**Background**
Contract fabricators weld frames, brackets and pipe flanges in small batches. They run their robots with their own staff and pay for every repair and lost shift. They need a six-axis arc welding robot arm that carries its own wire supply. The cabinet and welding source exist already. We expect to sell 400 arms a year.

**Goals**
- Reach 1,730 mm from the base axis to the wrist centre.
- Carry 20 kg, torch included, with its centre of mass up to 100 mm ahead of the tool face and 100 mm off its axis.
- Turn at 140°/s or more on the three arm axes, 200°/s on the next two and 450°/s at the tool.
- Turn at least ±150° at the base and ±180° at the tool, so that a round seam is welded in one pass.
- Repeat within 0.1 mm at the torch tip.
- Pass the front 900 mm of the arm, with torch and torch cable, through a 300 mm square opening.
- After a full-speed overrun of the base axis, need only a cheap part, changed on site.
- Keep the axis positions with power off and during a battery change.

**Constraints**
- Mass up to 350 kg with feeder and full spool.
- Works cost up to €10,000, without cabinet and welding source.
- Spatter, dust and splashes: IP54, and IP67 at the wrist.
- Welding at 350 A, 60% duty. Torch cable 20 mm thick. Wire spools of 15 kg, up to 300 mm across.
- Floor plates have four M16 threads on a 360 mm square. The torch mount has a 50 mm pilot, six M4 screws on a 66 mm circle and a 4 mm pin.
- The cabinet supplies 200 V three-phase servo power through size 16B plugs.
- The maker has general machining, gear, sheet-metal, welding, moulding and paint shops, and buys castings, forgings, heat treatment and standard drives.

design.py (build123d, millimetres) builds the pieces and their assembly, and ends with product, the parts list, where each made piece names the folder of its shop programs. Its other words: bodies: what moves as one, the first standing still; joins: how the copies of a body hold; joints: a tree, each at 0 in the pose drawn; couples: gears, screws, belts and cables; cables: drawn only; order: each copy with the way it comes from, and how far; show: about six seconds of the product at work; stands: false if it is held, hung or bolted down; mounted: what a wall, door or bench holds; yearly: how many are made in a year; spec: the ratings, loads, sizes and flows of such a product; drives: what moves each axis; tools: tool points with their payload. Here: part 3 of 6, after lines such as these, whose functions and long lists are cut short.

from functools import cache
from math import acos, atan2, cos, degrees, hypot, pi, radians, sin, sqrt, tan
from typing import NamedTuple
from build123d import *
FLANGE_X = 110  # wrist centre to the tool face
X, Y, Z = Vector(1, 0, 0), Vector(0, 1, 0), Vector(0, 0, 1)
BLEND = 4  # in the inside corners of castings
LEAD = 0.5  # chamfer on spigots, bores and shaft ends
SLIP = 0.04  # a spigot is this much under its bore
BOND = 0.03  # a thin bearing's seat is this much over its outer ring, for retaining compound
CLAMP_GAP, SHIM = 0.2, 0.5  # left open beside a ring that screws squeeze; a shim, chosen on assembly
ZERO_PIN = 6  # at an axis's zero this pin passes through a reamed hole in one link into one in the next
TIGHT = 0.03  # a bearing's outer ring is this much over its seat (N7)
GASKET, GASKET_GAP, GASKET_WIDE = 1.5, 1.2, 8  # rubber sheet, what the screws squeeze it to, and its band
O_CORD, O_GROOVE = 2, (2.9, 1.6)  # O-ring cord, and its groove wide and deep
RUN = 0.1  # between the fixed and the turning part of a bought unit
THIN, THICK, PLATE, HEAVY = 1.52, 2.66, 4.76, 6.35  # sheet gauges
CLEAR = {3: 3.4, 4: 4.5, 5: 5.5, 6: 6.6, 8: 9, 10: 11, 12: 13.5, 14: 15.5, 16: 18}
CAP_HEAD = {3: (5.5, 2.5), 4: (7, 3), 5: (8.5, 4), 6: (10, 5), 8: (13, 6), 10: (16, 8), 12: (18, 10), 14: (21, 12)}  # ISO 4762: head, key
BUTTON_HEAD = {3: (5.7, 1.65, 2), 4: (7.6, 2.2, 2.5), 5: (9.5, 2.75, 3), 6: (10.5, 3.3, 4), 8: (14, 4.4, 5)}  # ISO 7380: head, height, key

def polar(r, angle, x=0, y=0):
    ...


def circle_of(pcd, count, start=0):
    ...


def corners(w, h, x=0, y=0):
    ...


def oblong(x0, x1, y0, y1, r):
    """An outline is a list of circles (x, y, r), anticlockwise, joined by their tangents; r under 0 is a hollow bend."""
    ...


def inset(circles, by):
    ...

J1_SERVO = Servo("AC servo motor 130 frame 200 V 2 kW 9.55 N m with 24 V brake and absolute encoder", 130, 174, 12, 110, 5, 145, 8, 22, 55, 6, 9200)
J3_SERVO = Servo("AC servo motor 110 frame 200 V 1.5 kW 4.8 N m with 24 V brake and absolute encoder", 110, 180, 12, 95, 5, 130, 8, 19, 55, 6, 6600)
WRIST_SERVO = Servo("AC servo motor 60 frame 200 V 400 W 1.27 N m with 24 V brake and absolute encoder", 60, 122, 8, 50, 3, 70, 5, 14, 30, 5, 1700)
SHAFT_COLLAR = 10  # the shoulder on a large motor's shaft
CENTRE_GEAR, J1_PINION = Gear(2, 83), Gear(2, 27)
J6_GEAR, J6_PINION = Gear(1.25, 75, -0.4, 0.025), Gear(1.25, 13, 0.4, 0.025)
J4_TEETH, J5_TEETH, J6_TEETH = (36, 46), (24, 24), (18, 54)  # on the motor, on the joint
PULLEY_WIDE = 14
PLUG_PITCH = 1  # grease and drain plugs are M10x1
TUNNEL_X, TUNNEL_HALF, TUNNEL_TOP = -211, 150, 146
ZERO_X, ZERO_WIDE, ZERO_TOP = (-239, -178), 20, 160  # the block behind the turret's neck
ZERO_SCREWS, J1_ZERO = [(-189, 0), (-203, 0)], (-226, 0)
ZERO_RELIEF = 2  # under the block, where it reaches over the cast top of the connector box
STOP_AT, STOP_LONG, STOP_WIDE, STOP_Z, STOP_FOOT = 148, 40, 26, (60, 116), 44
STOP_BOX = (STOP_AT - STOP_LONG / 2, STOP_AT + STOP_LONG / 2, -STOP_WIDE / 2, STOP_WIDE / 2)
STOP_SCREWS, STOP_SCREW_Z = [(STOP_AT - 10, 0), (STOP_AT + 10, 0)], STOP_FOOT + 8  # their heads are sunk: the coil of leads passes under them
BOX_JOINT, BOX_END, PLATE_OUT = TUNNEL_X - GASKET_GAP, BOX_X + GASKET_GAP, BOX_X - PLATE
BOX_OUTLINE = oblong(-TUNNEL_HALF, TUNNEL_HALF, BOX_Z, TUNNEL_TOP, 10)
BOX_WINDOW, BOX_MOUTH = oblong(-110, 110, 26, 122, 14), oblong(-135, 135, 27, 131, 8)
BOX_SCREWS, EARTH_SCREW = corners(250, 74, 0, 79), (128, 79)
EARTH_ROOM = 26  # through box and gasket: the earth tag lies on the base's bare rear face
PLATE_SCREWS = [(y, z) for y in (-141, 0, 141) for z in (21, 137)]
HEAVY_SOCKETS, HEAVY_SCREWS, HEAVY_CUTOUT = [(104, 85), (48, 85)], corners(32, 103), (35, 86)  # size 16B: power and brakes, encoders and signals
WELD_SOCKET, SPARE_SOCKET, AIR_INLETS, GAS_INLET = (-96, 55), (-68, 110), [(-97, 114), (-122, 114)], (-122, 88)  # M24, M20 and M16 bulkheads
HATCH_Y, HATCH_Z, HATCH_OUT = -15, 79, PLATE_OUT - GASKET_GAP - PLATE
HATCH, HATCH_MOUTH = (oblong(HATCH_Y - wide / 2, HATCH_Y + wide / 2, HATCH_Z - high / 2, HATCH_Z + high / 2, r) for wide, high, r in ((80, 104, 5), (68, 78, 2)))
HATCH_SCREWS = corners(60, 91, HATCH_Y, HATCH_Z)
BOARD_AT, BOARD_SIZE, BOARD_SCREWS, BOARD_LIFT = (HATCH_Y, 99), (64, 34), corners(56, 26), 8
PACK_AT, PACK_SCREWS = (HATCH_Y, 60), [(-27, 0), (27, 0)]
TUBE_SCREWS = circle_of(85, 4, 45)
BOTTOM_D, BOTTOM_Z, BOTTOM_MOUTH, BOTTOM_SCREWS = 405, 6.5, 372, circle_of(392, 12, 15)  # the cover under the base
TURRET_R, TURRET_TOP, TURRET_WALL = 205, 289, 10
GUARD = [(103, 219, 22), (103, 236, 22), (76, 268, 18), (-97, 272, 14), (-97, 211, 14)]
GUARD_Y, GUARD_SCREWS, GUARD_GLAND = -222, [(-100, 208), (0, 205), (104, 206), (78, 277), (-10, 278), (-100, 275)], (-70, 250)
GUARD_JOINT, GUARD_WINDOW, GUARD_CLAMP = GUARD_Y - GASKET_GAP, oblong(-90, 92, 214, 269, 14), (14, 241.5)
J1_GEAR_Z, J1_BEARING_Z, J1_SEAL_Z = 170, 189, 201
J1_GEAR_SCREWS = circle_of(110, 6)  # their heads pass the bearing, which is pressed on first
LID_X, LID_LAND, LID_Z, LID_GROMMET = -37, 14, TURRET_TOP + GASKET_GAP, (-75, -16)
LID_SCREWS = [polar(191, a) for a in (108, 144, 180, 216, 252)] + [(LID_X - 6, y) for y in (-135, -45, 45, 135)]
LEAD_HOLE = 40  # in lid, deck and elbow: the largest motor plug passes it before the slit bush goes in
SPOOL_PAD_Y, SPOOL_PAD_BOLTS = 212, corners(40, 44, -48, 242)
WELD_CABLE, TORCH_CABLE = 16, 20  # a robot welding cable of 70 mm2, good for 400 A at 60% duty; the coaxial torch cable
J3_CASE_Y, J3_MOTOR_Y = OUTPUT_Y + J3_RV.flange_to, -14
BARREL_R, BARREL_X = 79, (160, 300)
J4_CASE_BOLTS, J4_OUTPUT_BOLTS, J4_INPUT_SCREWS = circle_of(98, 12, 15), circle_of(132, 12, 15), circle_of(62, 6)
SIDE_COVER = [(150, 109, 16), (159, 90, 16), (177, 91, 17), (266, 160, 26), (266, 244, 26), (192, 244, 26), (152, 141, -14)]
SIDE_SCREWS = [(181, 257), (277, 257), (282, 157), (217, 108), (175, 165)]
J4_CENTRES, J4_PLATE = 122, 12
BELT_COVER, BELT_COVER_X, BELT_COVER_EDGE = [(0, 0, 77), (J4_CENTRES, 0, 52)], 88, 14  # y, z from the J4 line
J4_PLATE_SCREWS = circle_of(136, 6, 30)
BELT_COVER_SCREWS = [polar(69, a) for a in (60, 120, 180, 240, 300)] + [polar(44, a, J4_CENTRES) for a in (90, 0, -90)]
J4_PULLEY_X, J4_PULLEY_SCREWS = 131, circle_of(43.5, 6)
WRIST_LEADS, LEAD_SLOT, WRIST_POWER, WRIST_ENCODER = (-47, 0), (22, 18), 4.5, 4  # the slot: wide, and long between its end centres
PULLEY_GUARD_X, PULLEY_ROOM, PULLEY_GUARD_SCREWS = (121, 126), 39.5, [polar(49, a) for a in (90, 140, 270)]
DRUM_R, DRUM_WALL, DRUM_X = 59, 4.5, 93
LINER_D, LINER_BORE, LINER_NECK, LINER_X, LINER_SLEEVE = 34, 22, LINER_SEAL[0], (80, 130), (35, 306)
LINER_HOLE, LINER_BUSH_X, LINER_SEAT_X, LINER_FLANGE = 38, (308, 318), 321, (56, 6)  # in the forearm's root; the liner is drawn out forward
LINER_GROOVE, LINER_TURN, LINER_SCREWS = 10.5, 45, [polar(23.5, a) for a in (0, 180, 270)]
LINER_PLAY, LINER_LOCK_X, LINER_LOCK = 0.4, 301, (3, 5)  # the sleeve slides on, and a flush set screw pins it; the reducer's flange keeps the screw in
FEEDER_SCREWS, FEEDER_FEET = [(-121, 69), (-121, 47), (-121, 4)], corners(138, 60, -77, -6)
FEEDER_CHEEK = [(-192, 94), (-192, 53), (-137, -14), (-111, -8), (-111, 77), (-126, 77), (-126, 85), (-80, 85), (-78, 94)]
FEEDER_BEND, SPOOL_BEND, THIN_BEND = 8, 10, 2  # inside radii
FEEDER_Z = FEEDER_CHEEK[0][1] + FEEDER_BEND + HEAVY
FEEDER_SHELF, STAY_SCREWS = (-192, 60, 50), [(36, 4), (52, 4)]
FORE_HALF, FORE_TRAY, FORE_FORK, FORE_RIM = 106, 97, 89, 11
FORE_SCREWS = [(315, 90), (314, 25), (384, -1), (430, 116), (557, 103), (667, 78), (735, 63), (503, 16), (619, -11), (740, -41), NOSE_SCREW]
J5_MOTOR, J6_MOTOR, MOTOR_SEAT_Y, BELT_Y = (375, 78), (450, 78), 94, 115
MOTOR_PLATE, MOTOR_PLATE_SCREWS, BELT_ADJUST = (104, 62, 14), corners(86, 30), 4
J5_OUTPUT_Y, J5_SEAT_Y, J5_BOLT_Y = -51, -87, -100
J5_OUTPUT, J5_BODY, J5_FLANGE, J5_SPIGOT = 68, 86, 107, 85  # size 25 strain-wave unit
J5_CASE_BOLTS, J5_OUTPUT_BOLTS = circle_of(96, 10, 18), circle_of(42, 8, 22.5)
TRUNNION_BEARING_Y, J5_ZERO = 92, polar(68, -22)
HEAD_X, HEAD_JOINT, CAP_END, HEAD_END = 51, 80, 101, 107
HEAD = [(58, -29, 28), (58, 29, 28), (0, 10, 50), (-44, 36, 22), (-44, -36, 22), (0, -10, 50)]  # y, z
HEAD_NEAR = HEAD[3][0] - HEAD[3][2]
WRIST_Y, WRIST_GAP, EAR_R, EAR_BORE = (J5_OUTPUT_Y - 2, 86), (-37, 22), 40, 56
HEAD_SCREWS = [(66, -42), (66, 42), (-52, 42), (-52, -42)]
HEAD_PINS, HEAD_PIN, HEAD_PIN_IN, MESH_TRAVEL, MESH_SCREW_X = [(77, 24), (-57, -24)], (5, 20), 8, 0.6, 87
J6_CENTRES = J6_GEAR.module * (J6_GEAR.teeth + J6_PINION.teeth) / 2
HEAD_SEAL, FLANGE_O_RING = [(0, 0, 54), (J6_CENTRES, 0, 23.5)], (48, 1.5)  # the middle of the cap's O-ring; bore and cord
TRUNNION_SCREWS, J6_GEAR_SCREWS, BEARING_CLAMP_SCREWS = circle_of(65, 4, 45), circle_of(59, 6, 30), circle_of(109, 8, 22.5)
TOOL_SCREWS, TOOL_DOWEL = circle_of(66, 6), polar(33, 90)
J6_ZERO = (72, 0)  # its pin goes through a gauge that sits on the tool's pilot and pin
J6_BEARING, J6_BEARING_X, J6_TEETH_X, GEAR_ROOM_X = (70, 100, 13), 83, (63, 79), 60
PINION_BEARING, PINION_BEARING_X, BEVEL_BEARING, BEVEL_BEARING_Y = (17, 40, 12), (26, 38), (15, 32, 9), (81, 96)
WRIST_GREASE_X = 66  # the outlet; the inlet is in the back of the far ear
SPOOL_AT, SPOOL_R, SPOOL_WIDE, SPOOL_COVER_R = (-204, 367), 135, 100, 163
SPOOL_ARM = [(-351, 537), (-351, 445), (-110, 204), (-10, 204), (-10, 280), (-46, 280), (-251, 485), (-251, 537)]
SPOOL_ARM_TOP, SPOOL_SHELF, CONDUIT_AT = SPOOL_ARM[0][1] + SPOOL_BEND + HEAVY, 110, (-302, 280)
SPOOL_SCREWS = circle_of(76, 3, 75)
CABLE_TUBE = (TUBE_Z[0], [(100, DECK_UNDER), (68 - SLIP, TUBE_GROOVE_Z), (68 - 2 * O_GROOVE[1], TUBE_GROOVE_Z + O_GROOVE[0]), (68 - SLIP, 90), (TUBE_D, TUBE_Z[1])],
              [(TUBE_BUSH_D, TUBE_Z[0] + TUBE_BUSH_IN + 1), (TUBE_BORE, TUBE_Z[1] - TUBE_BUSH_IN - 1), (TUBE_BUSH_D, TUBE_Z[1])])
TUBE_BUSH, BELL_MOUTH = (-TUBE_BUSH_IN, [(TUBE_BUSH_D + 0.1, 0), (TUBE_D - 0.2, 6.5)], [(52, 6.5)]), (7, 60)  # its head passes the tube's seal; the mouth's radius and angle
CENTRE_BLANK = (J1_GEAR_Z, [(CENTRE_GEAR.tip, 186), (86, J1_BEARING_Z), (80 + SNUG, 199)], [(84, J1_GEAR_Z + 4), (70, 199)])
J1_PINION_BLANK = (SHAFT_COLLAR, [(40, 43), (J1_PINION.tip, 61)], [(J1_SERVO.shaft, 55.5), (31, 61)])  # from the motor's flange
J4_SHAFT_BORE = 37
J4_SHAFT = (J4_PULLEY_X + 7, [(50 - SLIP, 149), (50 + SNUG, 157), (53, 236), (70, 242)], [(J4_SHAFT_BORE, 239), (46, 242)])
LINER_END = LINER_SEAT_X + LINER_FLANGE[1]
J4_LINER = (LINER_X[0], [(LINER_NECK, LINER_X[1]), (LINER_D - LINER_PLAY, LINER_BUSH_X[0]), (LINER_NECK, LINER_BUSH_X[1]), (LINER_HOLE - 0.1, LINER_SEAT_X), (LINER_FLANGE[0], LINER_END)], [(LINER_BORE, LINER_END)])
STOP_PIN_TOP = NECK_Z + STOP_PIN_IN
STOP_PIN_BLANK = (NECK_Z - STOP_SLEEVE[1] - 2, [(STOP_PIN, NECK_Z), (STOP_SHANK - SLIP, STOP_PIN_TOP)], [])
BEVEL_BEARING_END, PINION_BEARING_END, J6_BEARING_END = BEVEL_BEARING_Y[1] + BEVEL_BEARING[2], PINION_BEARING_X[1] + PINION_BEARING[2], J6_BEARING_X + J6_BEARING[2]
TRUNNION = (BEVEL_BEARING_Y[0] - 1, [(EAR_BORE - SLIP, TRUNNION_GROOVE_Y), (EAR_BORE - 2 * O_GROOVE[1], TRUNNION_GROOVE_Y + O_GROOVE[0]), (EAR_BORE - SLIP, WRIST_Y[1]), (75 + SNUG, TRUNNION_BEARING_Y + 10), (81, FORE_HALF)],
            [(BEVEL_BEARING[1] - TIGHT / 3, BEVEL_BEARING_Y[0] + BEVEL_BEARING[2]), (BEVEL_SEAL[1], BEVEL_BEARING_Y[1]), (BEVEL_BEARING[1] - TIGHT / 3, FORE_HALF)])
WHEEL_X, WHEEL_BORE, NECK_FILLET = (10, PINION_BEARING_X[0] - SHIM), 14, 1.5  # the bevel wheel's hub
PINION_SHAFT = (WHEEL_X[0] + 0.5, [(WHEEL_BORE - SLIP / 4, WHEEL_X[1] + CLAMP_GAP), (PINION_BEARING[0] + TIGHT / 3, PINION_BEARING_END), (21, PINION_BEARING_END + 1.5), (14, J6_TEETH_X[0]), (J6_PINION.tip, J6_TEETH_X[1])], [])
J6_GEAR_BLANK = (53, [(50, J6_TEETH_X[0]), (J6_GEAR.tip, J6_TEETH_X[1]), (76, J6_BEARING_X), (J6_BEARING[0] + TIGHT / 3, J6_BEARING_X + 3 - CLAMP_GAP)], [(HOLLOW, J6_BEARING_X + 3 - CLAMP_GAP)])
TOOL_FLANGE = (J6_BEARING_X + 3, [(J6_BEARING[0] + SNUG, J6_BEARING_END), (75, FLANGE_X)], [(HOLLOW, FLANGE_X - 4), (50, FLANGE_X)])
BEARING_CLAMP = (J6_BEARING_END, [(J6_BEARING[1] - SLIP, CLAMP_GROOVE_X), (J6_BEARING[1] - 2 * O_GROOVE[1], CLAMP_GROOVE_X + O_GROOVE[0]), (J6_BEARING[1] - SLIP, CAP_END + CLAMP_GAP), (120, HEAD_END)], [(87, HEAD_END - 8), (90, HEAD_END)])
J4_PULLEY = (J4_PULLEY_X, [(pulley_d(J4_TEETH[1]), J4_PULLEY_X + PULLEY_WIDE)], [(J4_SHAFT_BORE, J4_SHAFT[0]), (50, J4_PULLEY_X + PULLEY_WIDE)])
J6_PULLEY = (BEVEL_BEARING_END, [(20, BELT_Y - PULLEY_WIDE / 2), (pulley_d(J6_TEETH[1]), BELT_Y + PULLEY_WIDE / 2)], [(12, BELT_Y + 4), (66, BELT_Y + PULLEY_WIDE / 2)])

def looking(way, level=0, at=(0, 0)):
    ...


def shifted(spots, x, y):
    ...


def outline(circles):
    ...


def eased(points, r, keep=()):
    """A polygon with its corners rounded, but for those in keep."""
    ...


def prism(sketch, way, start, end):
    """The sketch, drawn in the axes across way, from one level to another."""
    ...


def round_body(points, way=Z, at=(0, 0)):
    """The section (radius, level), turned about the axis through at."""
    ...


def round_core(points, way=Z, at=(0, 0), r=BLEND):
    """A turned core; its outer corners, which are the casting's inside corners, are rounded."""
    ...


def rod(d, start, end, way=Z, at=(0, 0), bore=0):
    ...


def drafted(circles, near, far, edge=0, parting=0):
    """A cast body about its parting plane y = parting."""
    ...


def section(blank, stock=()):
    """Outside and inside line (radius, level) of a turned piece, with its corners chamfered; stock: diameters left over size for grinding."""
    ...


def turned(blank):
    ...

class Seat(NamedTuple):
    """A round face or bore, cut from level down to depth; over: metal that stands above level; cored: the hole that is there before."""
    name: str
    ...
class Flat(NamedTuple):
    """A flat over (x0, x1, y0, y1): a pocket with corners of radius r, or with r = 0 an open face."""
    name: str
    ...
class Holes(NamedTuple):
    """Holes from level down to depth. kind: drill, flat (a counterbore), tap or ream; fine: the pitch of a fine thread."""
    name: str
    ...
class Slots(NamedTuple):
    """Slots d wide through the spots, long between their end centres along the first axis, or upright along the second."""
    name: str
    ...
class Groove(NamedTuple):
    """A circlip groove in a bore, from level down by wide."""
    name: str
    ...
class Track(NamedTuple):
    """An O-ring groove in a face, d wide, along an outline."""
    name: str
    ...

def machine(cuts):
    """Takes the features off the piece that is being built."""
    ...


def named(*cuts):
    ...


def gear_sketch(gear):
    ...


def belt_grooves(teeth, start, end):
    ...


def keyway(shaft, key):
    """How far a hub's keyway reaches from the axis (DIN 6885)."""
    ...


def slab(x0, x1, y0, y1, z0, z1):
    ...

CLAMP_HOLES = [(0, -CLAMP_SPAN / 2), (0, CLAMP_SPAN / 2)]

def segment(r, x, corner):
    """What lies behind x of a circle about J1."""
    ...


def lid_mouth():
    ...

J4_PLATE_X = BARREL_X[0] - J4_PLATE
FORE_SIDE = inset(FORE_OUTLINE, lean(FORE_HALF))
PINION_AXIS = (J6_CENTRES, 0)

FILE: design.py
@cache
def wrist_body_skin():
    near, far = WRIST_Y
    with BuildPart() as skin:
        add(prism(HEAD, X, HEAD_X - 5, HEAD_JOINT + 8))
        add(drafted(oblong(HEAD_X - 1, HEAD_JOINT + 4, -90, 90, 5), -90, 90), mode=Mode.INTERSECT)
        add(drafted([(0, 0, EAR_R), (46, 0, 30)], near - 2, far + 2, 2))
    return skin.part


@cache
def wrist_body_core():
    with BuildPart() as core:
        add(prism(oblong(-70, HEAD_X, *WRIST_GAP, BLEND), Z, -62, 62))
        add(round_body([(0, 40), (21, 40), (21, GEAR_ROOM_X + 3), (45, GEAR_ROOM_X + 3), (46, HEAD_JOINT + 30), (0, HEAD_JOINT + 30)], X))
        add([rod(33, 0, HEAD_JOINT + 30, X, PINION_AXIS), round_core([(0, 0), (27, 0), (27, 19), (0, 19)], X, PINION_AXIS, 2)])  # the bevel wheel's room
        add(rod(EAR_BORE - 6, 0, WRIST_Y[1] + 25, Y))
    return core.part


CIRCLIP_X = PINION_BEARING_END + SHIM
WRIST_CUTS = named(
    Flat("joint face", X, HEAD_JOINT, (-70, 90, -64, 64), 4),
    Seat("gear room", X, HEAD_JOINT, (0, 0), 99, HEAD_JOINT - GEAR_ROOM_X, cored=42),
    Seat("seal seat", X, GEAR_ROOM_X, (0, 0), 58, 5, cored=42, fit=True),
    Seat("sleeve hole", X, GEAR_ROOM_X - 5, (0, 0), 52, 6, cored=42),
    Seat("pinion bore", X, HEAD_JOINT, PINION_AXIS, PINION_BEARING[1] - TIGHT / 3, HEAD_JOINT - PINION_BEARING_X[0], cored=33, fit=True),
    Groove("circlip groove", X, CIRCLIP_X + 1.75, PINION_AXIS, 42.5, 1.85),
    Holes("cap screws", X, HEAD_JOINT, HEAD_SCREWS, 5, 12, "tap"),
    Holes("cap pins", X, HEAD_JOINT, HEAD_PINS, HEAD_PIN[0] - 0.02, HEAD_PIN_IN, "ream"),
    Flat("trunnion face", Y, WRIST_Y[1], (-44, 84, -44, 44), 2),
    Seat("trunnion bore", Y, WRIST_Y[1], (0, 0), EAR_BORE, WRIST_Y[1] - WRIST_GAP[1] + 1, cored=EAR_BORE - 6, fit=True),
    Holes("bolt faces", Y, WRIST_GAP[0], J5_OUTPUT_BOLTS, 13.5, 2, "flat"),
    Holes("trunnion screws", Y, WRIST_Y[1], TRUNNION_SCREWS, 4, 11, "tap"),
    Holes("J5 zero", Y, WRIST_Y[1], [J5_ZERO], ZERO_PIN, 8, "ream"),
    Seat("reducer face", -Y, WRIST_Y[0], (0, 0), J5_BODY + 4, over=2),
    Seat("reducer pilot", -Y, WRIST_Y[0], (0, 0), J5_OUTPUT, 2, fit=True),
    Holes("reducer bolts", -Y, J5_OUTPUT_Y, J5_OUTPUT_BOLTS, CLEAR[8], WRIST_GAP[0] - J5_OUTPUT_Y),
    Holes("grease outlet", -Y, HEAD_NEAR, [(WRIST_GREASE_X, 0)], 10, 20, "tap", fine=PLUG_PITCH),
    Holes("grease inlet", -X, 1 - EAR_R, [PINION_AXIS], 10, 13, "tap", fine=PLUG_PITCH),
)


def make_wrist_body():
    with BuildPart() as body:
        add(wrist_body_skin())
        add(wrist_body_core(), mode=Mode.SUBTRACT)
        machine(WRIST_CUTS)
    return body.part


# ================================================================ milled and turned pieces
ZERO_CUTS = named(
    Holes("screw heads", Z, ZERO_TOP, ZERO_SCREWS, 11, 7, "flat"),
    Holes("screws", Z, ZERO_TOP - 7, ZERO_SCREWS, CLEAR[6], 7.2),
    Holes("J1 zero", Z, ZERO_TOP, [J1_ZERO], ZERO_PIN, ZERO_TOP - TUNNEL_TOP + 0.5, "ream"),
    Flat("relief", -Z, TUNNEL_TOP + ZERO_RELIEF, (ZERO_X[0] - 8, TUNNEL_X, -ZERO_WIDE, ZERO_WIDE), ZERO_RELIEF, 8),
)
ZERO_OUTLINE, STOP_OUTLINE = oblong(*ZERO_X, -ZERO_WIDE / 2, ZERO_WIDE / 2, ZERO_WIDE / 2 - 1), oblong(*STOP_BOX, 8)
STOP_CUTS = named(Holes("screws", -Z, STOP_Z[0], STOP_SCREWS, 8, 18, "tap"))


def make_zero_block():
    with BuildPart() as block:
        with BuildSketch(Plane.XY.offset(TUNNEL_TOP)):
            add(outline(ZERO_OUTLINE))
        extrude(amount=ZERO_TOP - TUNNEL_TOP)
        machine(ZERO_CUTS)
    return block.part


def make_stop_block():
    with BuildPart() as block:
        with BuildSketch(Plane.XY.offset(STOP_Z[0])):
            add(outline(STOP_OUTLINE))
        extrude(amount=STOP_Z[1] - STOP_Z[0])
        machine(STOP_CUTS)
    return block.part


STOP_PIN_THREAD = Holes("screw", Z, STOP_PIN_TOP, [(0, 0)], 10, 16, "tap")


def make_stop_pin():
    with BuildPart() as pin:
        add(turned(STOP_PIN_BLANK))
        machine([STOP_PIN_THREAD])
    return pin.part


MOTOR_SCREWS = circle_of(WRIST_SERVO.pcd, 4, 45)
J4_PLATE_CUTS = named(
    Seat("bearing seat", X, BARREL_X[0] + 3, (0, 0), 65 + BOND, J4_PLATE + 3.3, fit=True),
    Slots("wrist leads", X, BARREL_X[0] + 3, [WRIST_LEADS], *LEAD_SLOT, J4_PLATE + 3.3, True),
    Holes("housing screws", X, BARREL_X[0], J4_PLATE_SCREWS, CLEAR[5], J4_PLATE + 0.2),
    Slots("motor pilot", X, BARREL_X[0], [(J4_CENTRES, 0)], WRIST_SERVO.pilot + 0.2, BELT_ADJUST, J4_PLATE + 0.3),
    Slots("motor screws", X, BARREL_X[0], shifted(MOTOR_SCREWS, J4_CENTRES, 0), CLEAR[5], BELT_ADJUST, 7),
    Flat("motor screw room", -X, J4_PLATE_X + 6, (J4_CENTRES - 33, J4_CENTRES + 33, -31, 31), 6, 5),
    Holes("screw heads", -X, J4_PLATE_X, J4_PLATE_SCREWS, 9.5, 5.5, "flat"),
    Holes("cover screws", -X, J4_PLATE_X, BELT_COVER_SCREWS, 4, 9, "tap"),
    Holes("guard screws", -X, J4_PLATE_X, PULLEY_GUARD_SCREWS, 4, 9, "tap"),
)
J4_PLATE_SPIGOT = 121.8


def make_j4_plate():
    with BuildPart() as plate:
        with BuildSketch(Plane.YZ.offset(J4_PLATE_X)):
            add(outline(BELT_COVER))
        extrude(amount=J4_PLATE)
        add(round_body([(0, BARREL_X[0]), (J4_PLATE_SPIGOT / 2, BARREL_X[0]), (J4_PLATE_SPIGOT / 2, BARREL_X[0] + 3), (0, BARREL_X[0] + 3)], X))
        machine(J4_PLATE_CUTS)
    return plate.part


# The guard keeps the wrist's leads off the fast pulley and its belt; they are laid into its slot from the side
PULLEY_GUARD, GUARD_SCREW_SUNK = [(0, 0, DRUM_R)], 4.5
PULLEY_GUARD_CUTS = named(
    Flat("pulley room", X, PULLEY_GUARD_X[1], (-PULLEY_ROOM, 90, -PULLEY_ROOM, PULLEY_ROOM), J4_PLATE_X - PULLEY_GUARD_X[1], PULLEY_ROOM - 1),
    Seat("liner hole", X, PULLEY_GUARD_X[1], (0, 0), J4_SHAFT_BORE, PULLEY_GUARD_X[1] - PULLEY_GUARD_X[0] + 0.3, fit=True),
    Flat("lead slot", X, DRUM_X - 0.5, (-DRUM_R - 16, -43, -16, 16), J4_PLATE_X - DRUM_X + 0.5, 8),
    Holes("screws", X, J4_PLATE_X, PULLEY_GUARD_SCREWS, CLEAR[4], J4_PLATE_X - PULLEY_GUARD_X[0] + 0.3),
    Seat("drum", -X, DRUM_X, (0, 0), 2 * (DRUM_R - DRUM_WALL), PULLEY_GUARD_X[0] - DRUM_X),
    Holes("screw heads", -X, PULLEY_GUARD_X[0], PULLEY_GUARD_SCREWS, 8, GUARD_SCREW_SUNK, "flat"),
)


def make_pulley_guard():
    with BuildPart() as guard:
        with BuildSketch(Plane.YZ.offset(DRUM_X)):
            Circle(DRUM_R)
        extrude(amount=J4_PLATE_X - DRUM_X)
        machine(PULLEY_GUARD_CUTS)
    return guard.part


WRIST_CAP_CUTS = named(
    Track("O-ring groove", -X, HEAD_JOINT, HEAD_SEAL, 3.175, O_GROOVE[1]),
    Slots("pin slots", -X, HEAD_JOINT, HEAD_PINS, HEAD_PIN[0] + 0.02, MESH_TRAVEL, HEAD_PIN[1] - HEAD_PIN_IN + 0.5),
    Seat("bearing lip", -X, HEAD_JOINT, (0, 0), 91, CAP_END - HEAD_JOINT + 0.3),
    Holes("screws", -X, HEAD_JOINT, HEAD_SCREWS, CLEAR[5], CAP_END - HEAD_JOINT + 0.2),
    Seat("bearing seat", X, CAP_END, (0, 0), J6_BEARING[1] - TIGHT / 3, CAP_END - J6_BEARING_X, cored=91, fit=True),
    Holes("screw heads", X, CAP_END, HEAD_SCREWS, 9.5, 5, "flat"),
    Holes("clamp screws", X, CAP_END, BEARING_CLAMP_SCREWS, 4, 9, "tap"),
    Holes("J6 zero", X, CAP_END, [J6_ZERO], ZERO_PIN, 10, "ream"),
    Holes("far mesh screw", Y, WRIST_Y[1], [(MESH_SCREW_X, HEAD_PINS[0][1])], 4, 8, "tap"),
    Holes("near mesh screw", -Y, HEAD_NEAR, [(MESH_SCREW_X, HEAD_PINS[1][1])], 4, 8, "tap"),
)


def make_wrist_cap():
    with BuildPart() as cap:
        with BuildSketch(Plane.YZ.offset(HEAD_JOINT)):
            add(outline(HEAD))
        extrude(amount=CAP_END - HEAD_JOINT)
        machine(WRIST_CAP_CUTS)
    return cap.part

def screw_holes(name, way, level, spots, size, long, sunk=0):
    """Clearance holes through a thickness, with a counterbore for cap screws if they are sunk."""
    heads = [Holes(name + " heads", way, level, spots, CAP_HEAD[size][0] + 1, sunk, "flat", 16)] if sunk else []
    return *heads, Holes(name, way, level - sum(way) * sunk, spots, CLEAR[size], long - sunk + 0.3)


def teeth(gear, start, end):
    """Cuts the teeth into the blank that is being built."""
    root = gear.tip - 4.5 * gear.module
    add(rod(gear.tip + 4, start, end, bore=root - 0.4), mode=Mode.SUBTRACT)
    add(prism(Face(gear_sketch(gear).outer_wire(), [Wire.make_circle(root / 2 - 0.3)]), Z, start, end))


def key_slot(shaft, key, start, end):
    return slab(0, keyway(shaft, key), -key / 2, key / 2, start, end)


CABLE_TUBE_CUTS = named(*screw_holes("screws", -Z, CABLE_TUBE[0], TUBE_SCREWS, 5, 6))
CENTRE_GEAR_CUTS = named(Holes("screw heads", Z, 186, J1_GEAR_SCREWS, 9.5, 6, "flat"), Holes("screws", Z, 180, J1_GEAR_SCREWS, CLEAR[5], 10.3))
J4_SHAFT_CUTS = named(*screw_holes("screws", Z, 242, J4_INPUT_SCREWS, 4, 6), Holes("pulley screws", -Z, J4_SHAFT[0], J4_PULLEY_SCREWS, 3, 8, "tap"))
J4_PULLEY_CUTS = named(*screw_holes("screws", -Z, J4_PULLEY_X, J4_PULLEY_SCREWS, 3, 7))
TRUNNION_CUTS = named(Holes("screw heads", Z, FORE_HALF, TRUNNION_SCREWS, 7.6, 4, "flat"), Holes("screws", Z, FORE_HALF - 4, TRUNNION_SCREWS, CLEAR[4], FORE_HALF - WRIST_Y[1] - 3.7))
BEARING_CLAMP_CUTS = named(*screw_holes("screws", Z, HEAD_END, BEARING_CLAMP_SCREWS, 4, HEAD_END - CAP_END))
PINION_KEY = (5, 12.5, 24.5, WHEEL_BORE / 2 - 3)  # wide, from, to, floor
PULLEY_KEY = (4, BEVEL_BEARING_END + 0.5 - J6_CENTRES, BEVEL_BEARING_END + 12.5 - J6_CENTRES, 3.5)
PINION_SHAFT_CUTS = named(Holes("end screw", -Z, PINION_SHAFT[0], [(0, 0)], 5, 11, "tap"),
                          Slots("keyseat", X, PINION_KEY[3] + 3.2, [(0, (PINION_KEY[1] + PINION_KEY[2]) / 2)], PINION_KEY[0], PINION_KEY[2] - PINION_KEY[1] - PINION_KEY[0], 3.2, True))
J6_GEAR_GRIP = 17
J6_GEAR_CUTS = named(Holes("screw heads", -Z, J6_TEETH_X[0], J6_GEAR_SCREWS, 7.6, TOOL_FLANGE[0] - J6_GEAR_GRIP - J6_TEETH_X[0], "flat"), Holes("screws", -Z, TOOL_FLANGE[0] - J6_GEAR_GRIP, J6_GEAR_SCREWS, CLEAR[4], J6_GEAR_GRIP + 0.3))
TOOL_FLANGE_CUTS = named(
    Track("O-ring groove", -Z, TOOL_FLANGE[0], [(0, 0, sum(FLANGE_O_RING) / 2)], 1.984, 0.8 * FLANGE_O_RING[1] - CLAMP_GAP),
    Holes("gear screws", -Z, TOOL_FLANGE[0], J6_GEAR_SCREWS, 4, 10, "tap"),
    Holes("tool screws", Z, FLANGE_X, TOOL_SCREWS, 4, 10, "tap"),
    Holes("tool pin", Z, FLANGE_X, [TOOL_DOWEL], 3.98, 6, "ream"),
)


def make_cable_tube():
    with BuildPart() as tube:
        add(turned(CABLE_TUBE))
        machine(CABLE_TUBE_CUTS)
    return tube.part


def bell_mouth(blank):
    """Where a bush's mouth leaves its bore, its middle, and where it meets the face, as (radius, level)."""
    ((bore, top),), (r, angle) = blank[2], BELL_MOUTH
    return [polar(r, 180 - turn, bore / 2 + r, top - r * sin(radians(angle))) for turn in (0, angle / 2, angle)]


def belled(blank):
    """The section of that bush: the mouth's chord stands in place of the chamfers at its head."""
    outside, inside = section(blank)
    return outside[:-2] + [(outside[-2][0], outside[-1][1])], inside[:2] + bell_mouth(blank)[::2]


@cache
def make_tube_bush():
    outside, inside = belled(TUBE_BUSH)
    with BuildPart() as bush:
        with BuildSketch(Plane.XZ):
            with BuildLine():
                Polyline(*inside[-2::-1], *outside, inside[-1])
                ThreePointArc(*bell_mouth(TUBE_BUSH))
            make_face()
        revolve(axis=Axis.Z)
    return bush.part


def make_centre_gear():
    with BuildPart() as gear:
        add(turned(CENTRE_BLANK))
        machine(CENTRE_GEAR_CUTS)
        teeth(CENTRE_GEAR, J1_GEAR_Z, 186)
    return gear.part


def make_j1_pinion():
    with BuildPart() as pinion:
        add(turned(J1_PINION_BLANK))
        teeth(J1_PINION, 43, 61)
        add(key_slot(J1_SERVO.shaft, J1_SERVO.key, SHAFT_COLLAR, 61), mode=Mode.SUBTRACT)
    return pinion.part


def make_j4_shaft():
    with BuildPart() as shaft:
        add(turned(J4_SHAFT))
        machine(J4_SHAFT_CUTS)
    return shaft.part


J4_LINER_CUTS = named(
    *(Slots(f"{axis} lead groove", way, LINER_FLANGE[0] / 2, [(0, (LINER_X[1] + LINER_END) / 2)], LINER_GROOVE, LINER_END - LINER_X[1], (LINER_FLANGE[0] - LINER_NECK) / 2 - 0.05, True) for axis, way in (("J5", X), ("J6", Y))),
    *screw_holes("screws", Z, LINER_END, [tuple(Vector(at).rotate(Axis.Z, -LINER_TURN))[:2] for at in LINER_SCREWS], 4, LINER_FLANGE[1]),
    Holes("sleeve screw", -X, -LINER_D / 2, [(0, LINER_LOCK_X)], LINER_LOCK[0], (LINER_D - LINER_BORE) / 2 + 1, "tap"),
)
LINER_SLEEVE_CUTS = named(Holes("screw", -X, -LINER_SLEEVE[0] / 2, [(0, LINER_LOCK_X)], LINER_LOCK[0], 2))


def make_j4_liner():
    with BuildPart() as liner:
        add(turned(J4_LINER))
        machine(J4_LINER_CUTS)
    return liner.part


def make_liner_sleeve():
    (d, end), start = LINER_SLEEVE, LINER_X[1]
    with BuildPart() as sleeve:
        with BuildSketch(Plane.XY.offset(start)):
            Circle(d / 2)
            Circle(LINER_D / 2, mode=Mode.SUBTRACT)
        extrude(amount=end - start)
        machine(LINER_SLEEVE_CUTS)
    return sleeve.part


def make_j4_pulley():
    with BuildPart() as pulley:
        add(turned(J4_PULLEY))
        add(belt_grooves(J4_TEETH[1], J4_PULLEY_X, J4_PULLEY_X + PULLEY_WIDE), mode=Mode.SUBTRACT)
        machine(J4_PULLEY_CUTS)
    return pulley.part


def make_j6_pulley():
    with BuildPart() as pulley:
        add(turned(J6_PULLEY))
        add(belt_grooves(J6_TEETH[1], BELT_Y - PULLEY_WIDE / 2, BELT_Y + PULLEY_WIDE / 2), mode=Mode.SUBTRACT)
        add(key_slot(J6_PULLEY[2][0][0], PULLEY_KEY[0], J6_PULLEY[0], BELT_Y + PULLEY_WIDE / 2), mode=Mode.SUBTRACT)
    return pulley.part


def make_trunnion():
    with BuildPart() as trunnion:
        add(turned(TRUNNION))
        machine(TRUNNION_CUTS)
    return trunnion.part


def make_bearing_clamp():
    with BuildPart() as clamp:
        add(turned(BEARING_CLAMP))
        machine(BEARING_CLAMP_CUTS)
    return clamp.part


def key_bar(wide, start, end, floor, top):
    """A round-ended key along z that stands out along x."""
    return prism([(0, start + wide / 2, wide / 2), (0, end - wide / 2, wide / 2)], X, floor, top)


def make_pinion_shaft():
    with BuildPart() as shaft:
        add(turned(PINION_SHAFT))
        *_, (_, collar), (neck, start), (_, end) = PINION_SHAFT[1]
        fillet(shaft.edges().filter_by(GeomType.CIRCLE).filter_by(lambda e: abs(e.radius - neck / 2) < 0.001 and abs(e.arc_center.Z - collar) < 0.001), NECK_FILLET)
        teeth(J6_PINION, start, end)
        machine(PINION_SHAFT_CUTS)
    return shaft.part


def make_j6_gear():
    with BuildPart() as gear:
        add(turned(J6_GEAR_BLANK))
        machine(J6_GEAR_CUTS)
        teeth(J6_GEAR, *J6_TEETH_X)
    return gear.part


def make_tool_flange():
    with BuildPart() as flange:
        add(turned(TOOL_FLANGE))
        machine(TOOL_FLANGE_CUTS)
    return flange.part


# ================================================================ sheet pieces
def blank(shape, holes=(), cutouts=()):
    """A flat in its own x and y: the outline, less round holes (spots, diameter) and other cut-outs."""
    with BuildSketch() as flat:
        add(outline(shape) if isinstance(shape, list) else shape)
        for spots, d in holes:
            with Locations(*spots):
                Circle(d / 2, mode=Mode.SUBTRACT)
        for cutout in cutouts:
            add(outline(cutout), mode=Mode.SUBTRACT)
    return flat.sketch.face()


def slot(at, d, long):
    return [(at[0] - long / 2, at[1], d / 2), (at[0] + long / 2, at[1], d / 2)]


PLATE_HOLES = named(
    Holes("box screws", -X, PLATE_OUT, PLATE_SCREWS, CLEAR[4], PLATE + 0.3),
    Holes("socket screws", -X, PLATE_OUT, [s for at in HEAVY_SOCKETS for s in shifted(HEAVY_SCREWS, *at)], 4, PLATE + 2, "tap"),
    Holes("hatch screws", -X, PLATE_OUT, HATCH_SCREWS, 4, PLATE + 2, "tap"),
)
HATCH_HOLES = named(
    Holes("plate screws", -X, HATCH_OUT, HATCH_SCREWS, CLEAR[4], PLATE + 0.3),
    Holes("board screws", -X, HATCH_OUT, shifted(BOARD_SCREWS, *BOARD_AT), 3, PLATE + 2, "tap"),
    Holes("pack screws", -X, HATCH_OUT, shifted(PACK_SCREWS, *PACK_AT), 4, PLATE + 2, "tap"),
)


def connector_plate_flat():
    wide, high = HEAVY_CUTOUT
    sockets = [oblong(y - wide / 2, y + wide / 2, z - high / 2, z + high / 2, 2) for y, z in HEAVY_SOCKETS]
    return blank(inset(BOX_OUTLINE, 1), [([WELD_SOCKET], 24.4), ([SPARE_SOCKET], 20.4), (AIR_INLETS + [GAS_INLET], 16.4)], sockets + [HATCH_MOUTH])


def make_connector_plate():
    with BuildPart() as plate:
        extrude(Plane.YZ.offset(PLATE_OUT) * connector_plate_flat(), PLATE, dir=X)
        machine(PLATE_HOLES)
    return plate.part


def make_battery_hatch():
    with BuildPart() as hatch:
        extrude(Plane.YZ.offset(HATCH_OUT) * blank(HATCH), PLATE, dir=X)
        machine(HATCH_HOLES)
    return hatch.part


def base_cover_flat():
    return blank([(0, 0, BOTTOM_D / 2)], [(BOTTOM_SCREWS, CLEAR[4])])


def make_base_cover():
    with BuildPart() as cover:
        extrude(Plane.XY.offset(BOTTOM_Z - GASKET_GAP - THIN) * base_cover_flat(), THIN, dir=Z)
    return cover.part


def lid_outline():
    return segment(TURRET_R - 2, LID_X, 4)


def turret_lid_flat():
    return blank(lid_outline(), [(LID_SCREWS, CLEAR[5]), ([LID_GROMMET], LEAD_HOLE)])


def make_turret_lid():
    with BuildPart() as lid:
        extrude(Plane.XY.offset(LID_Z) * turret_lid_flat(), THICK, dir=Z)
    return lid.part


def guard_flat():
    return blank(GUARD, [(GUARD_SCREWS + shifted(CLAMP_HOLES, *GUARD_CLAMP), CLEAR[5]), ([GUARD_GLAND], 24.4)])


def make_guard():
    with BuildPart() as guard:
        extrude(Plane.XZ.offset(-GUARD_JOINT) * guard_flat(), THICK, dir=-Y)
    return guard.part


MOTOR_PLATE_TAPS = Holes("motor screws", -Z, 0, MOTOR_SCREWS, WRIST_SERVO.bolt, HEAVY + 1.8, "tap")


def motor_plate_flat():
    long, high, r = MOTOR_PLATE
    return blank(oblong(-long / 2, long / 2, -high / 2, high / 2, r), [([(0, 0)], WRIST_SERVO.pilot + 0.3)], [slot(at, CLEAR[5], BELT_ADJUST) for at in MOTOR_PLATE_SCREWS])


def make_motor_plate():
    with BuildPart() as plate:
        extrude(motor_plate_flat(), HEAVY, dir=Z)
        machine([MOTOR_PLATE_TAPS])
    return plate.part


def tie_plate_flat():
    shape = eased([(-10, -28), (10, -28), (10, -21), (38, -21), (38, 21), (10, 21), (10, 28), (-10, 28)], 3)
    return blank(shape, [(CLAMP_HOLES, CLEAR[5])], [slot((16, y), 3, 5) for y in (-9, 9)])


def make_tie_plate():
    with BuildPart() as plate:
        extrude(tie_plate_flat(), THIN, dir=Z)
    return plate.part


def sheet_bend(gauge, radius, start, end, y, z, way=1):
    """A quarter bend along x from a sheet whose inner face is at y, leaving its upper edge (way -1: its lower) at height z, over toward +y."""
    ring = rod(2 * (radius + gauge), start, end, X, (y + radius, z), 2 * radius)
    return ring & slab(start, end, y - gauge, y + radius, *sorted((z, z + way * (radius + gauge))))


def feeder_cheek():
    return blank(eased(FEEDER_CHEEK, 3, [FEEDER_CHEEK[0], FEEDER_CHEEK[-1]]), [(FEEDER_SCREWS, CLEAR[6])])


def feeder_shelf():
    """The shelf in x and y: beside the cheek it stands back, clear of the reducer and the arm."""
    x0, x1, far = FEEDER_SHELF
    near, root = J3_CASE_Y + FEEDER_BEND, FEEDER_CHEEK[-1][0]
    points = [(x0, near), (root, near), (root, -48), (2, -48), (12, -14), (x1, -14), (x1, 20), (12, 20), (2, far), (x0, far)]
    return eased(points, 4, points[:2])


FEEDER_TAPS = named(Holes("feeder bolts", Z, FEEDER_Z, FEEDER_FEET, 6, HEAVY + 2.2, "tap"), Holes("stay screws", Z, FEEDER_Z, STAY_SCREWS, 5, HEAVY + 1.8, "tap"))


def make_feeder_bracket():
    with BuildPart() as bracket:
        extrude(Plane.XZ.offset(-J3_CASE_Y) * feeder_cheek(), HEAVY, dir=-Y)
        add(sheet_bend(HEAVY, FEEDER_BEND, FEEDER_CHEEK[0][0], FEEDER_CHEEK[-1][0], J3_CASE_Y, FEEDER_CHEEK[0][1]))
        extrude(Plane.XY.offset(FEEDER_Z - HEAVY) * feeder_shelf(), HEAVY, dir=Z)
        machine(FEEDER_TAPS)
    return bracket.part


STAY_Y, STAY_TOP, STAY_BEND = -14, (30, 176), 3
STAY_ROOT = FEEDER_Z + THICK + STAY_BEND
STAY_LEG = [(26, STAY_ROOT), (60, STAY_ROOT), (60, 122), (38, 186), (18, 186), (18, 166), (34, 160), (40, 126), (26, 122)]
STAY_FOOT = [(26, STAY_Y + STAY_BEND), (60, STAY_Y + STAY_BEND), (60, 14), (26, 14)]


def stay_leg():
    return blank(eased(STAY_LEG, 2, STAY_LEG[:2]), [([STAY_TOP], CLEAR[5])])


def stay_foot():
    return blank(eased(STAY_FOOT, 2, STAY_FOOT[:2]), [(STAY_SCREWS, CLEAR[5])])


def make_cable_stay():
    with BuildPart() as stay:
        extrude(Plane.XZ.offset(-STAY_Y) * stay_leg(), THICK, dir=-Y)
        add(sheet_bend(THICK, STAY_BEND, STAY_LEG[0][0], STAY_LEG[1][0], STAY_Y, STAY_ROOT, -1))
        extrude(Plane.XY.offset(FEEDER_Z) * stay_foot(), THICK, dir=Z)
    return stay.part


SPOOL_Y = SPOOL_PAD_Y + HEAVY


def spool_arm_side():
    return blank(eased(SPOOL_ARM, 6, [SPOOL_ARM[0], SPOOL_ARM[-1]]), [(SPOOL_PAD_BOLTS, CLEAR[8]), (shifted(SPOOL_SCREWS, *SPOOL_AT), CLEAR[8])])


def spool_arm_shelf():
    points = [(SPOOL_ARM[0][0], SPOOL_Y + SPOOL_BEND), (SPOOL_ARM[-1][0], SPOOL_Y + SPOOL_BEND), (SPOOL_ARM[-1][0], SPOOL_PAD_Y + SPOOL_SHELF), (SPOOL_ARM[0][0], SPOOL_PAD_Y + SPOOL_SHELF)]
    return blank(eased(points, 10, points[:2]), [([CONDUIT_AT], 16.5)])


def make_spool_bracket():
    with BuildPart() as bracket:
        extrude(Plane.XZ.offset(-SPOOL_Y) * spool_arm_side(), HEAVY, dir=-Y)
        add(sheet_bend(HEAVY, SPOOL_BEND, SPOOL_ARM[0][0], SPOOL_ARM[-1][0], SPOOL_Y, SPOOL_ARM[0][1]))
        extrude(Plane.XY.offset(SPOOL_ARM_TOP - HEAVY) * spool_arm_shelf(), HEAVY, dir=Z)
    return bracket.part


SADDLE_WIDE, SADDLE_LONG, SADDLE_GAP = 18, 54, 18


def make_cable_saddle():
    half, top, r = SADDLE_GAP / 2, WELD_CABLE + 0.2, THIN_BEND
    with BuildPart() as saddle:
        with BuildSketch(Plane.YZ) as profile:
            side = [(SADDLE_LONG / 2, 0), (SADDLE_LONG / 2, THIN), (half + THIN, THIN), (half + THIN, top + THIN)]
            under = [(half, 0), (half, top)]
            Polygon(*side, *[(-y, z) for y, z in side[::-1]], *[(-y, z) for y, z in under], *under[::-1], align=None)
            at = lambda y, z: [v for v in profile.vertices() if abs(abs(v.X) - y) < 0.01 and abs(v.Y - z) < 0.01]
            fillet(at(half + THIN, THIN) + at(half, top), r)
            fillet(at(half, 0) + at(half + THIN, top + THIN), r + THIN)
        extrude(amount=SADDLE_WIDE / 2, both=True)
        with Locations(*CLAMP_HOLES):
            Hole(CLEAR[5] / 2)
    return saddle.part


def cover_gasket_flat(shape, screws):
    """A band under a cover's wall, with an eye round each screw."""
    inner = outline(inset(shape, GASKET_WIDE))
    with BuildSketch() as window:
        add(inner)
        with Locations(*screws):
            Circle(7, mode=Mode.SUBTRACT)
        fillet([v for v in window.vertices() if any(abs(hypot(v.X - x, v.Y - y) - 7) < 0.01 for x, y in screws) and inner.outer_wire().distance_to(v) < 0.01], 2)
    return (blank(shape, [(screws, CLEAR[4])]) - window.sketch).face()


def box_gasket_flat():
    return blank(BOX_OUTLINE, [(BOX_SCREWS, CLEAR[6]), ([EARTH_SCREW], EARTH_ROOM)], [BOX_WINDOW])


def make_box_gasket():
    with BuildPart() as gasket:
        extrude(box_gasket_flat(), GASKET / 2, both=True)
    return gasket.part


def plate_gasket_flat():
    return blank(inset(BOX_OUTLINE, 1), [(PLATE_SCREWS, CLEAR[4])], [BOX_MOUTH])


def make_plate_gasket():
    with BuildPart() as gasket:
        extrude(plate_gasket_flat(), GASKET / 2, both=True)
    return gasket.part


def hatch_gasket_flat():
    return blank(HATCH, [(HATCH_SCREWS, CLEAR[4])], [HATCH_MOUTH])


def make_hatch_gasket():
    with BuildPart() as gasket:
        extrude(hatch_gasket_flat(), GASKET / 2, both=True)
    return gasket.part


def base_gasket_flat():
    return blank([(0, 0, BOTTOM_D / 2)], [(BOTTOM_SCREWS, CLEAR[4]), ([(0, 0)], BOTTOM_MOUTH)])


def make_base_gasket():
    with BuildPart() as gasket:
        extrude(base_gasket_flat(), GASKET / 2, both=True)
    return gasket.part


def lid_gasket_flat():
    return (blank(lid_outline(), [(LID_SCREWS, CLEAR[5])]) - lid_mouth()).face()


def make_lid_gasket():
    with BuildPart() as gasket:
        extrude(lid_gasket_flat(), GASKET / 2, both=True)
    return gasket.part


def guard_gasket_flat():
    return blank(GUARD, [(GUARD_SCREWS, CLEAR[5])], [GUARD_WINDOW])


def make_guard_gasket():
    with BuildPart() as gasket:
        extrude(guard_gasket_flat(), GASKET / 2, both=True)
    return gasket.part


def side_gasket_flat():
    return cover_gasket_flat(SIDE_COVER, SIDE_SCREWS)


def make_side_gasket():
    with BuildPart() as gasket:
        extrude(side_gasket_flat(), GASKET / 2, both=True)
    return gasket.part


def belt_gasket_flat():
    return cover_gasket_flat(BELT_COVER, BELT_COVER_SCREWS)


def make_belt_gasket():
    with BuildPart() as gasket:
        extrude(belt_gasket_flat(), GASKET / 2, both=True)
    return gasket.part


def forearm_gasket_flat():
    return cover_gasket_flat(FORE_SIDE, FORE_SCREWS)


def make_forearm_gasket():
    with BuildPart() as gasket:
        extrude(forearm_gasket_flat(), GASKET / 2, both=True)
    return gasket.part


BOARD_THICK = 1.6


def make_battery_board():
    with BuildPart() as board:
        with BuildSketch():
            RectangleRounded(*BOARD_SIZE, 2)
        extrude(amount=BOARD_THICK)
        with Locations(*BOARD_SCREWS):
            Hole(1.6)
    return board.part


# ================================================================ bought pieces, to their catalogue sizes
WASHER, SPRING_WASHER, NUT = 1, 1.6, 4.7  # thickness of an ISO 7089 M5 washer or a cable tag, of an M6 spring washer and an M5 nut


@cache
def make_screw(standard, size, long):
    tip = 0.05 * size
    shank = [(0, -long), (size / 2 - tip, -long), (size / 2, tip - long), (size / 2, 0)]
    if standard == "ISO4762":
        (d, key), high = CAP_HEAD[size], size
        head = [(d / 2, 0), (d / 2, 0.9 * high), (d / 2 - 0.09 * high, high), (0, high)]
    else:
        d, high, key = BUTTON_HEAD[size]
        head = [(d / 2, 0), (d / 2, 0.15 * high), (0.45 * d, 0.4 * high), (0.35 * d, 0.78 * high), (0.22 * d, high), (0, high)]
    with BuildPart() as screw:
        add(round_body(shank + head))
        with BuildSketch(Plane.XY.offset(high)):
            RegularPolygon(key / 2, 6, major_radius=False)
        extrude(amount=-0.55 * high, mode=Mode.SUBTRACT)
    return screw.part


@cache
def make_plug(size, long, head=0, high=0):
    """A set screw, or with a head a screw plug."""
    with BuildPart() as plug:
        add(rod(size, -long, 0))
        if head:
            add(rod(head, 0, high))
        with BuildSketch(Plane.XY.offset(high)):
            RegularPolygon(size / 4, 6, major_radius=False)
        extrude(amount=-size / 2.5, mode=Mode.SUBTRACT)
    return plug.part


@cache
def make_ring(bore, outside, wide, edge=0):
    """Washer, seal, spacer or bearing ring, standing on z = 0."""
    with BuildPart() as ring:
        Cylinder(outside / 2, wide, align=(Align.CENTER, Align.CENTER, Align.MIN))
        if bore:
            Hole(bore / 2)
        if edge:
            chamfer(ring.edges().filter_by(GeomType.CIRCLE).filter_by(lambda e: e.radius == outside / 2), edge)
    return ring.part


def bearing_rings(bore, outside, wide):
    race = round(bore + 0.32 * (outside - bore), 1)
    return make_ring(bore, race, wide), make_ring(race + RUN, outside, wide, 0.3)


@cache
def make_lip_seal(shaft, outside, wide):
    r, back = shaft / 2, outside / 2
    with BuildPart() as seal:
        add(round_body([(r + 0.8, 0), (back - 0.4, 0), (back, 0.4), (back, wide - 0.4), (back - 0.4, wide), (back - 1.2, wide), (back - 1.2, 1.5), (r + 1.8, 1.5), (r + 1.6, wide - 1), (r, wide - 1), (r, wide - 2)]))
    return seal.part


@cache
def make_o_ring(bore, cord=O_CORD):
    with BuildPart() as ring:
        Torus((bore + cord) / 2, cord / 2)
    return ring.part


def make_cap_o_ring():
    """As it lies in the wrist cap's groove."""
    track = outline(HEAD_SEAL).outer_wire()
    with BuildPart() as ring:
        with BuildSketch(Plane(track @ 0, z_dir=track % 0)):
            Circle(O_CORD / 2)
        sweep(path=track)
    return ring.part


def o_groove(bore, level, way):
    """A face groove for the O-ring of that bore, sunk from level along way."""
    return rod(bore + O_CORD + O_GROOVE[0], level, level + way * O_GROOVE[1], bore=bore + O_CORD - O_GROOVE[0])


def servo_lengths(m):
    """Where the windings, the brake and the encoder end, behind the flange."""
    return -round(0.62 * m.length), -round(0.82 * m.length), -m.length


def servo_section(m):
    with BuildSketch() as body:
        RectangleRounded(m.frame, m.frame, 0.1 * m.frame)
        with Locations(*corners(m.frame, m.frame)):
            RectangleRounded(*[m.frame - m.pcd / sqrt(2) + 2 * m.bolt + 2] * 2, m.bolt, mode=Mode.SUBTRACT)
    return body.sketch


def servo_o_ring(m):
    return m.pilot + 5


SOCKET_BOX_WIDE = 44
LARGE_PLUG, POWER_PLUG, ENCODER_PLUG, WRIST_PLUG = (28, 36, 56), (20, 27, 50), (16, 21, 40), (15, 19, 16)  # thread, body and length
PLUG_THREAD = 6


def power_plug(m):
    return POWER_PLUG if m is J3_SERVO else LARGE_PLUG


def socket_box_top(m):
    return m.frame / 2 + power_plug(m)[1] + 1


def servo_sockets(m):
    """The power and the encoder socket, looking out: on a wrist motor's end, on the side of J1's box, and on top of the others'."""
    if m is WRIST_SERVO:
        return [(looking(-Z, -m.length, (x, 0)), WRIST_PLUG) for x in (-13, 13)]
    levels = (-0.42 * m.length - 17, servo_lengths(m)[1] + 8)
    face = lambda z: looking(-Y, -SOCKET_BOX_WIDE / 2, ((m.frame / 2 + socket_box_top(m)) / 2, z)) if m is J1_SERVO else looking(X, socket_box_top(m), (0, z))
    return [(face(z), plug) for z, plug in zip(levels, (power_plug(m), ENCODER_PLUG))]


def socket_holes(m):
    return [at * rod(plug[0], -PLUG_THREAD - 1, 1) for at, plug in servo_sockets(m)]


@cache
def make_motor_plug(size, body, long):
    with BuildPart() as plug:
        add(round_body([(0, -PLUG_THREAD), (size / 2, -PLUG_THREAD), (size / 2, 0), (body / 2, 0), (body / 2, 0.4 * long), (0.43 * body, 0.45 * long), (0.43 * body, 0.85 * long), (0.3 * body, long), (0, long)]))
    return plug.part


@cache
def make_servo_stator(m):
    windings, brake, _ = servo_lengths(m)
    with BuildPart() as stator:
        with BuildSketch():
            RectangleRounded(m.frame, m.frame, 0.14 * m.frame if m.frame > 60 else 4)
        extrude(amount=-m.flange)
        extrude(servo_section(m), windings, dir=Z)
        add(round_body([(0, 0), (m.pilot / 2 - SLIP / 2, 0), (m.pilot / 2 - SLIP / 2, m.pilot_high - LEAD), (m.pilot / 2 - LEAD, m.pilot_high), (0, m.pilot_high)]))
        if m is not WRIST_SERVO:
            add(prism(oblong(m.frame / 2 - 1, socket_box_top(m), -SOCKET_BOX_WIDE / 2, SOCKET_BOX_WIDE / 2, 0.4), Z, windings, -0.42 * m.length))
            add(prism(oblong(m.frame / 2 + RUN, socket_box_top(m), -SOCKET_BOX_WIDE / 2, SOCKET_BOX_WIDE / 2, 0.4), Z, brake - 5, windings))
            add([o_groove(servo_o_ring(m), 0, -1), *socket_holes(m)], mode=Mode.SUBTRACT)
        add([rod(m.shaft + 6 + RUN, windings, m.pilot_high), rod(0.5 * m.frame + 1, windings + 8, -m.flange - 6)], mode=Mode.SUBTRACT)
        add([rod(CLEAR[m.bolt], -m.flange, 0, at=at) for at in circle_of(m.pcd, 4, 45)], mode=Mode.SUBTRACT)
    return stator.part


def servo_end_thread(m):
    return Holes("end", Z, m.shaft_long, [(0, 0)], 8 if m.shaft > 20 else 6, 20, "tap")

@cache
def make_servo_rotor(m):
    windings, brake, _ = servo_lengths(m)
    collar, r = m.pilot_high if m is WRIST_SERVO else SHAFT_COLLAR, m.shaft / 2 - SLIP / 4
    with BuildPart() as rotor:
        add(round_body([(0, brake - 6), (5, brake - 6), (5, windings + 1), (m.shaft / 2 + 3, windings + 1), (m.shaft / 2 + 3, windings + 8 + RUN), (m.frame / 4, windings + 8 + RUN), (m.frame / 4, -m.flange - 6 - RUN),
                        (m.shaft / 2 + 3, -m.flange - 6 - RUN), (m.shaft / 2 + 3, collar), (r, collar), (r, m.shaft_long - LEAD), (r - LEAD, m.shaft_long), (0, m.shaft_long)]))
        add(key_bar(m.key - SLIP, collar + 6, m.shaft_long - 2, 0, keyway(m.shaft, m.key) - 0.3))
        if m is not WRIST_SERVO:
            machine([servo_end_thread(m)])
    return rotor.part


@cache
def make_servo_brake(m):
    windings, brake, _ = servo_lengths(m)
    with BuildPart() as part:
        extrude(Plane.XY.offset(windings) * servo_section(m), brake - windings, dir=Z)
        add(rod(10 + RUN, brake, windings), mode=Mode.SUBTRACT)
    return part.part


@cache
def make_servo_encoder(m):
    _, brake, end = servo_lengths(m)
    with BuildPart() as cap:
        with BuildSketch(Plane.XY.offset(brake)):
            RectangleRounded(0.84 * m.frame, 0.84 * m.frame, 0.3 * m.frame)
        extrude(amount=end - brake)
        fillet(cap.edges().group_by(Axis.Z)[0], 3)
        add([rod(10 + RUN, brake - 7, brake), *(socket_holes(m) if m is WRIST_SERVO else ())], mode=Mode.SUBTRACT)
    return cap.part


CASE_START, CASE_GROOVE = 5, 4  # a cycloidal reducer's case begins this far behind its output face, and its O-ring groove this far behind its flange


def bearing_rib(rv, gap):
    """Where the main bearings hold the carrier in the case."""
    return rod(rv.output + 8 + gap, 16 - gap / 2, rv.length - 14 + gap / 2)
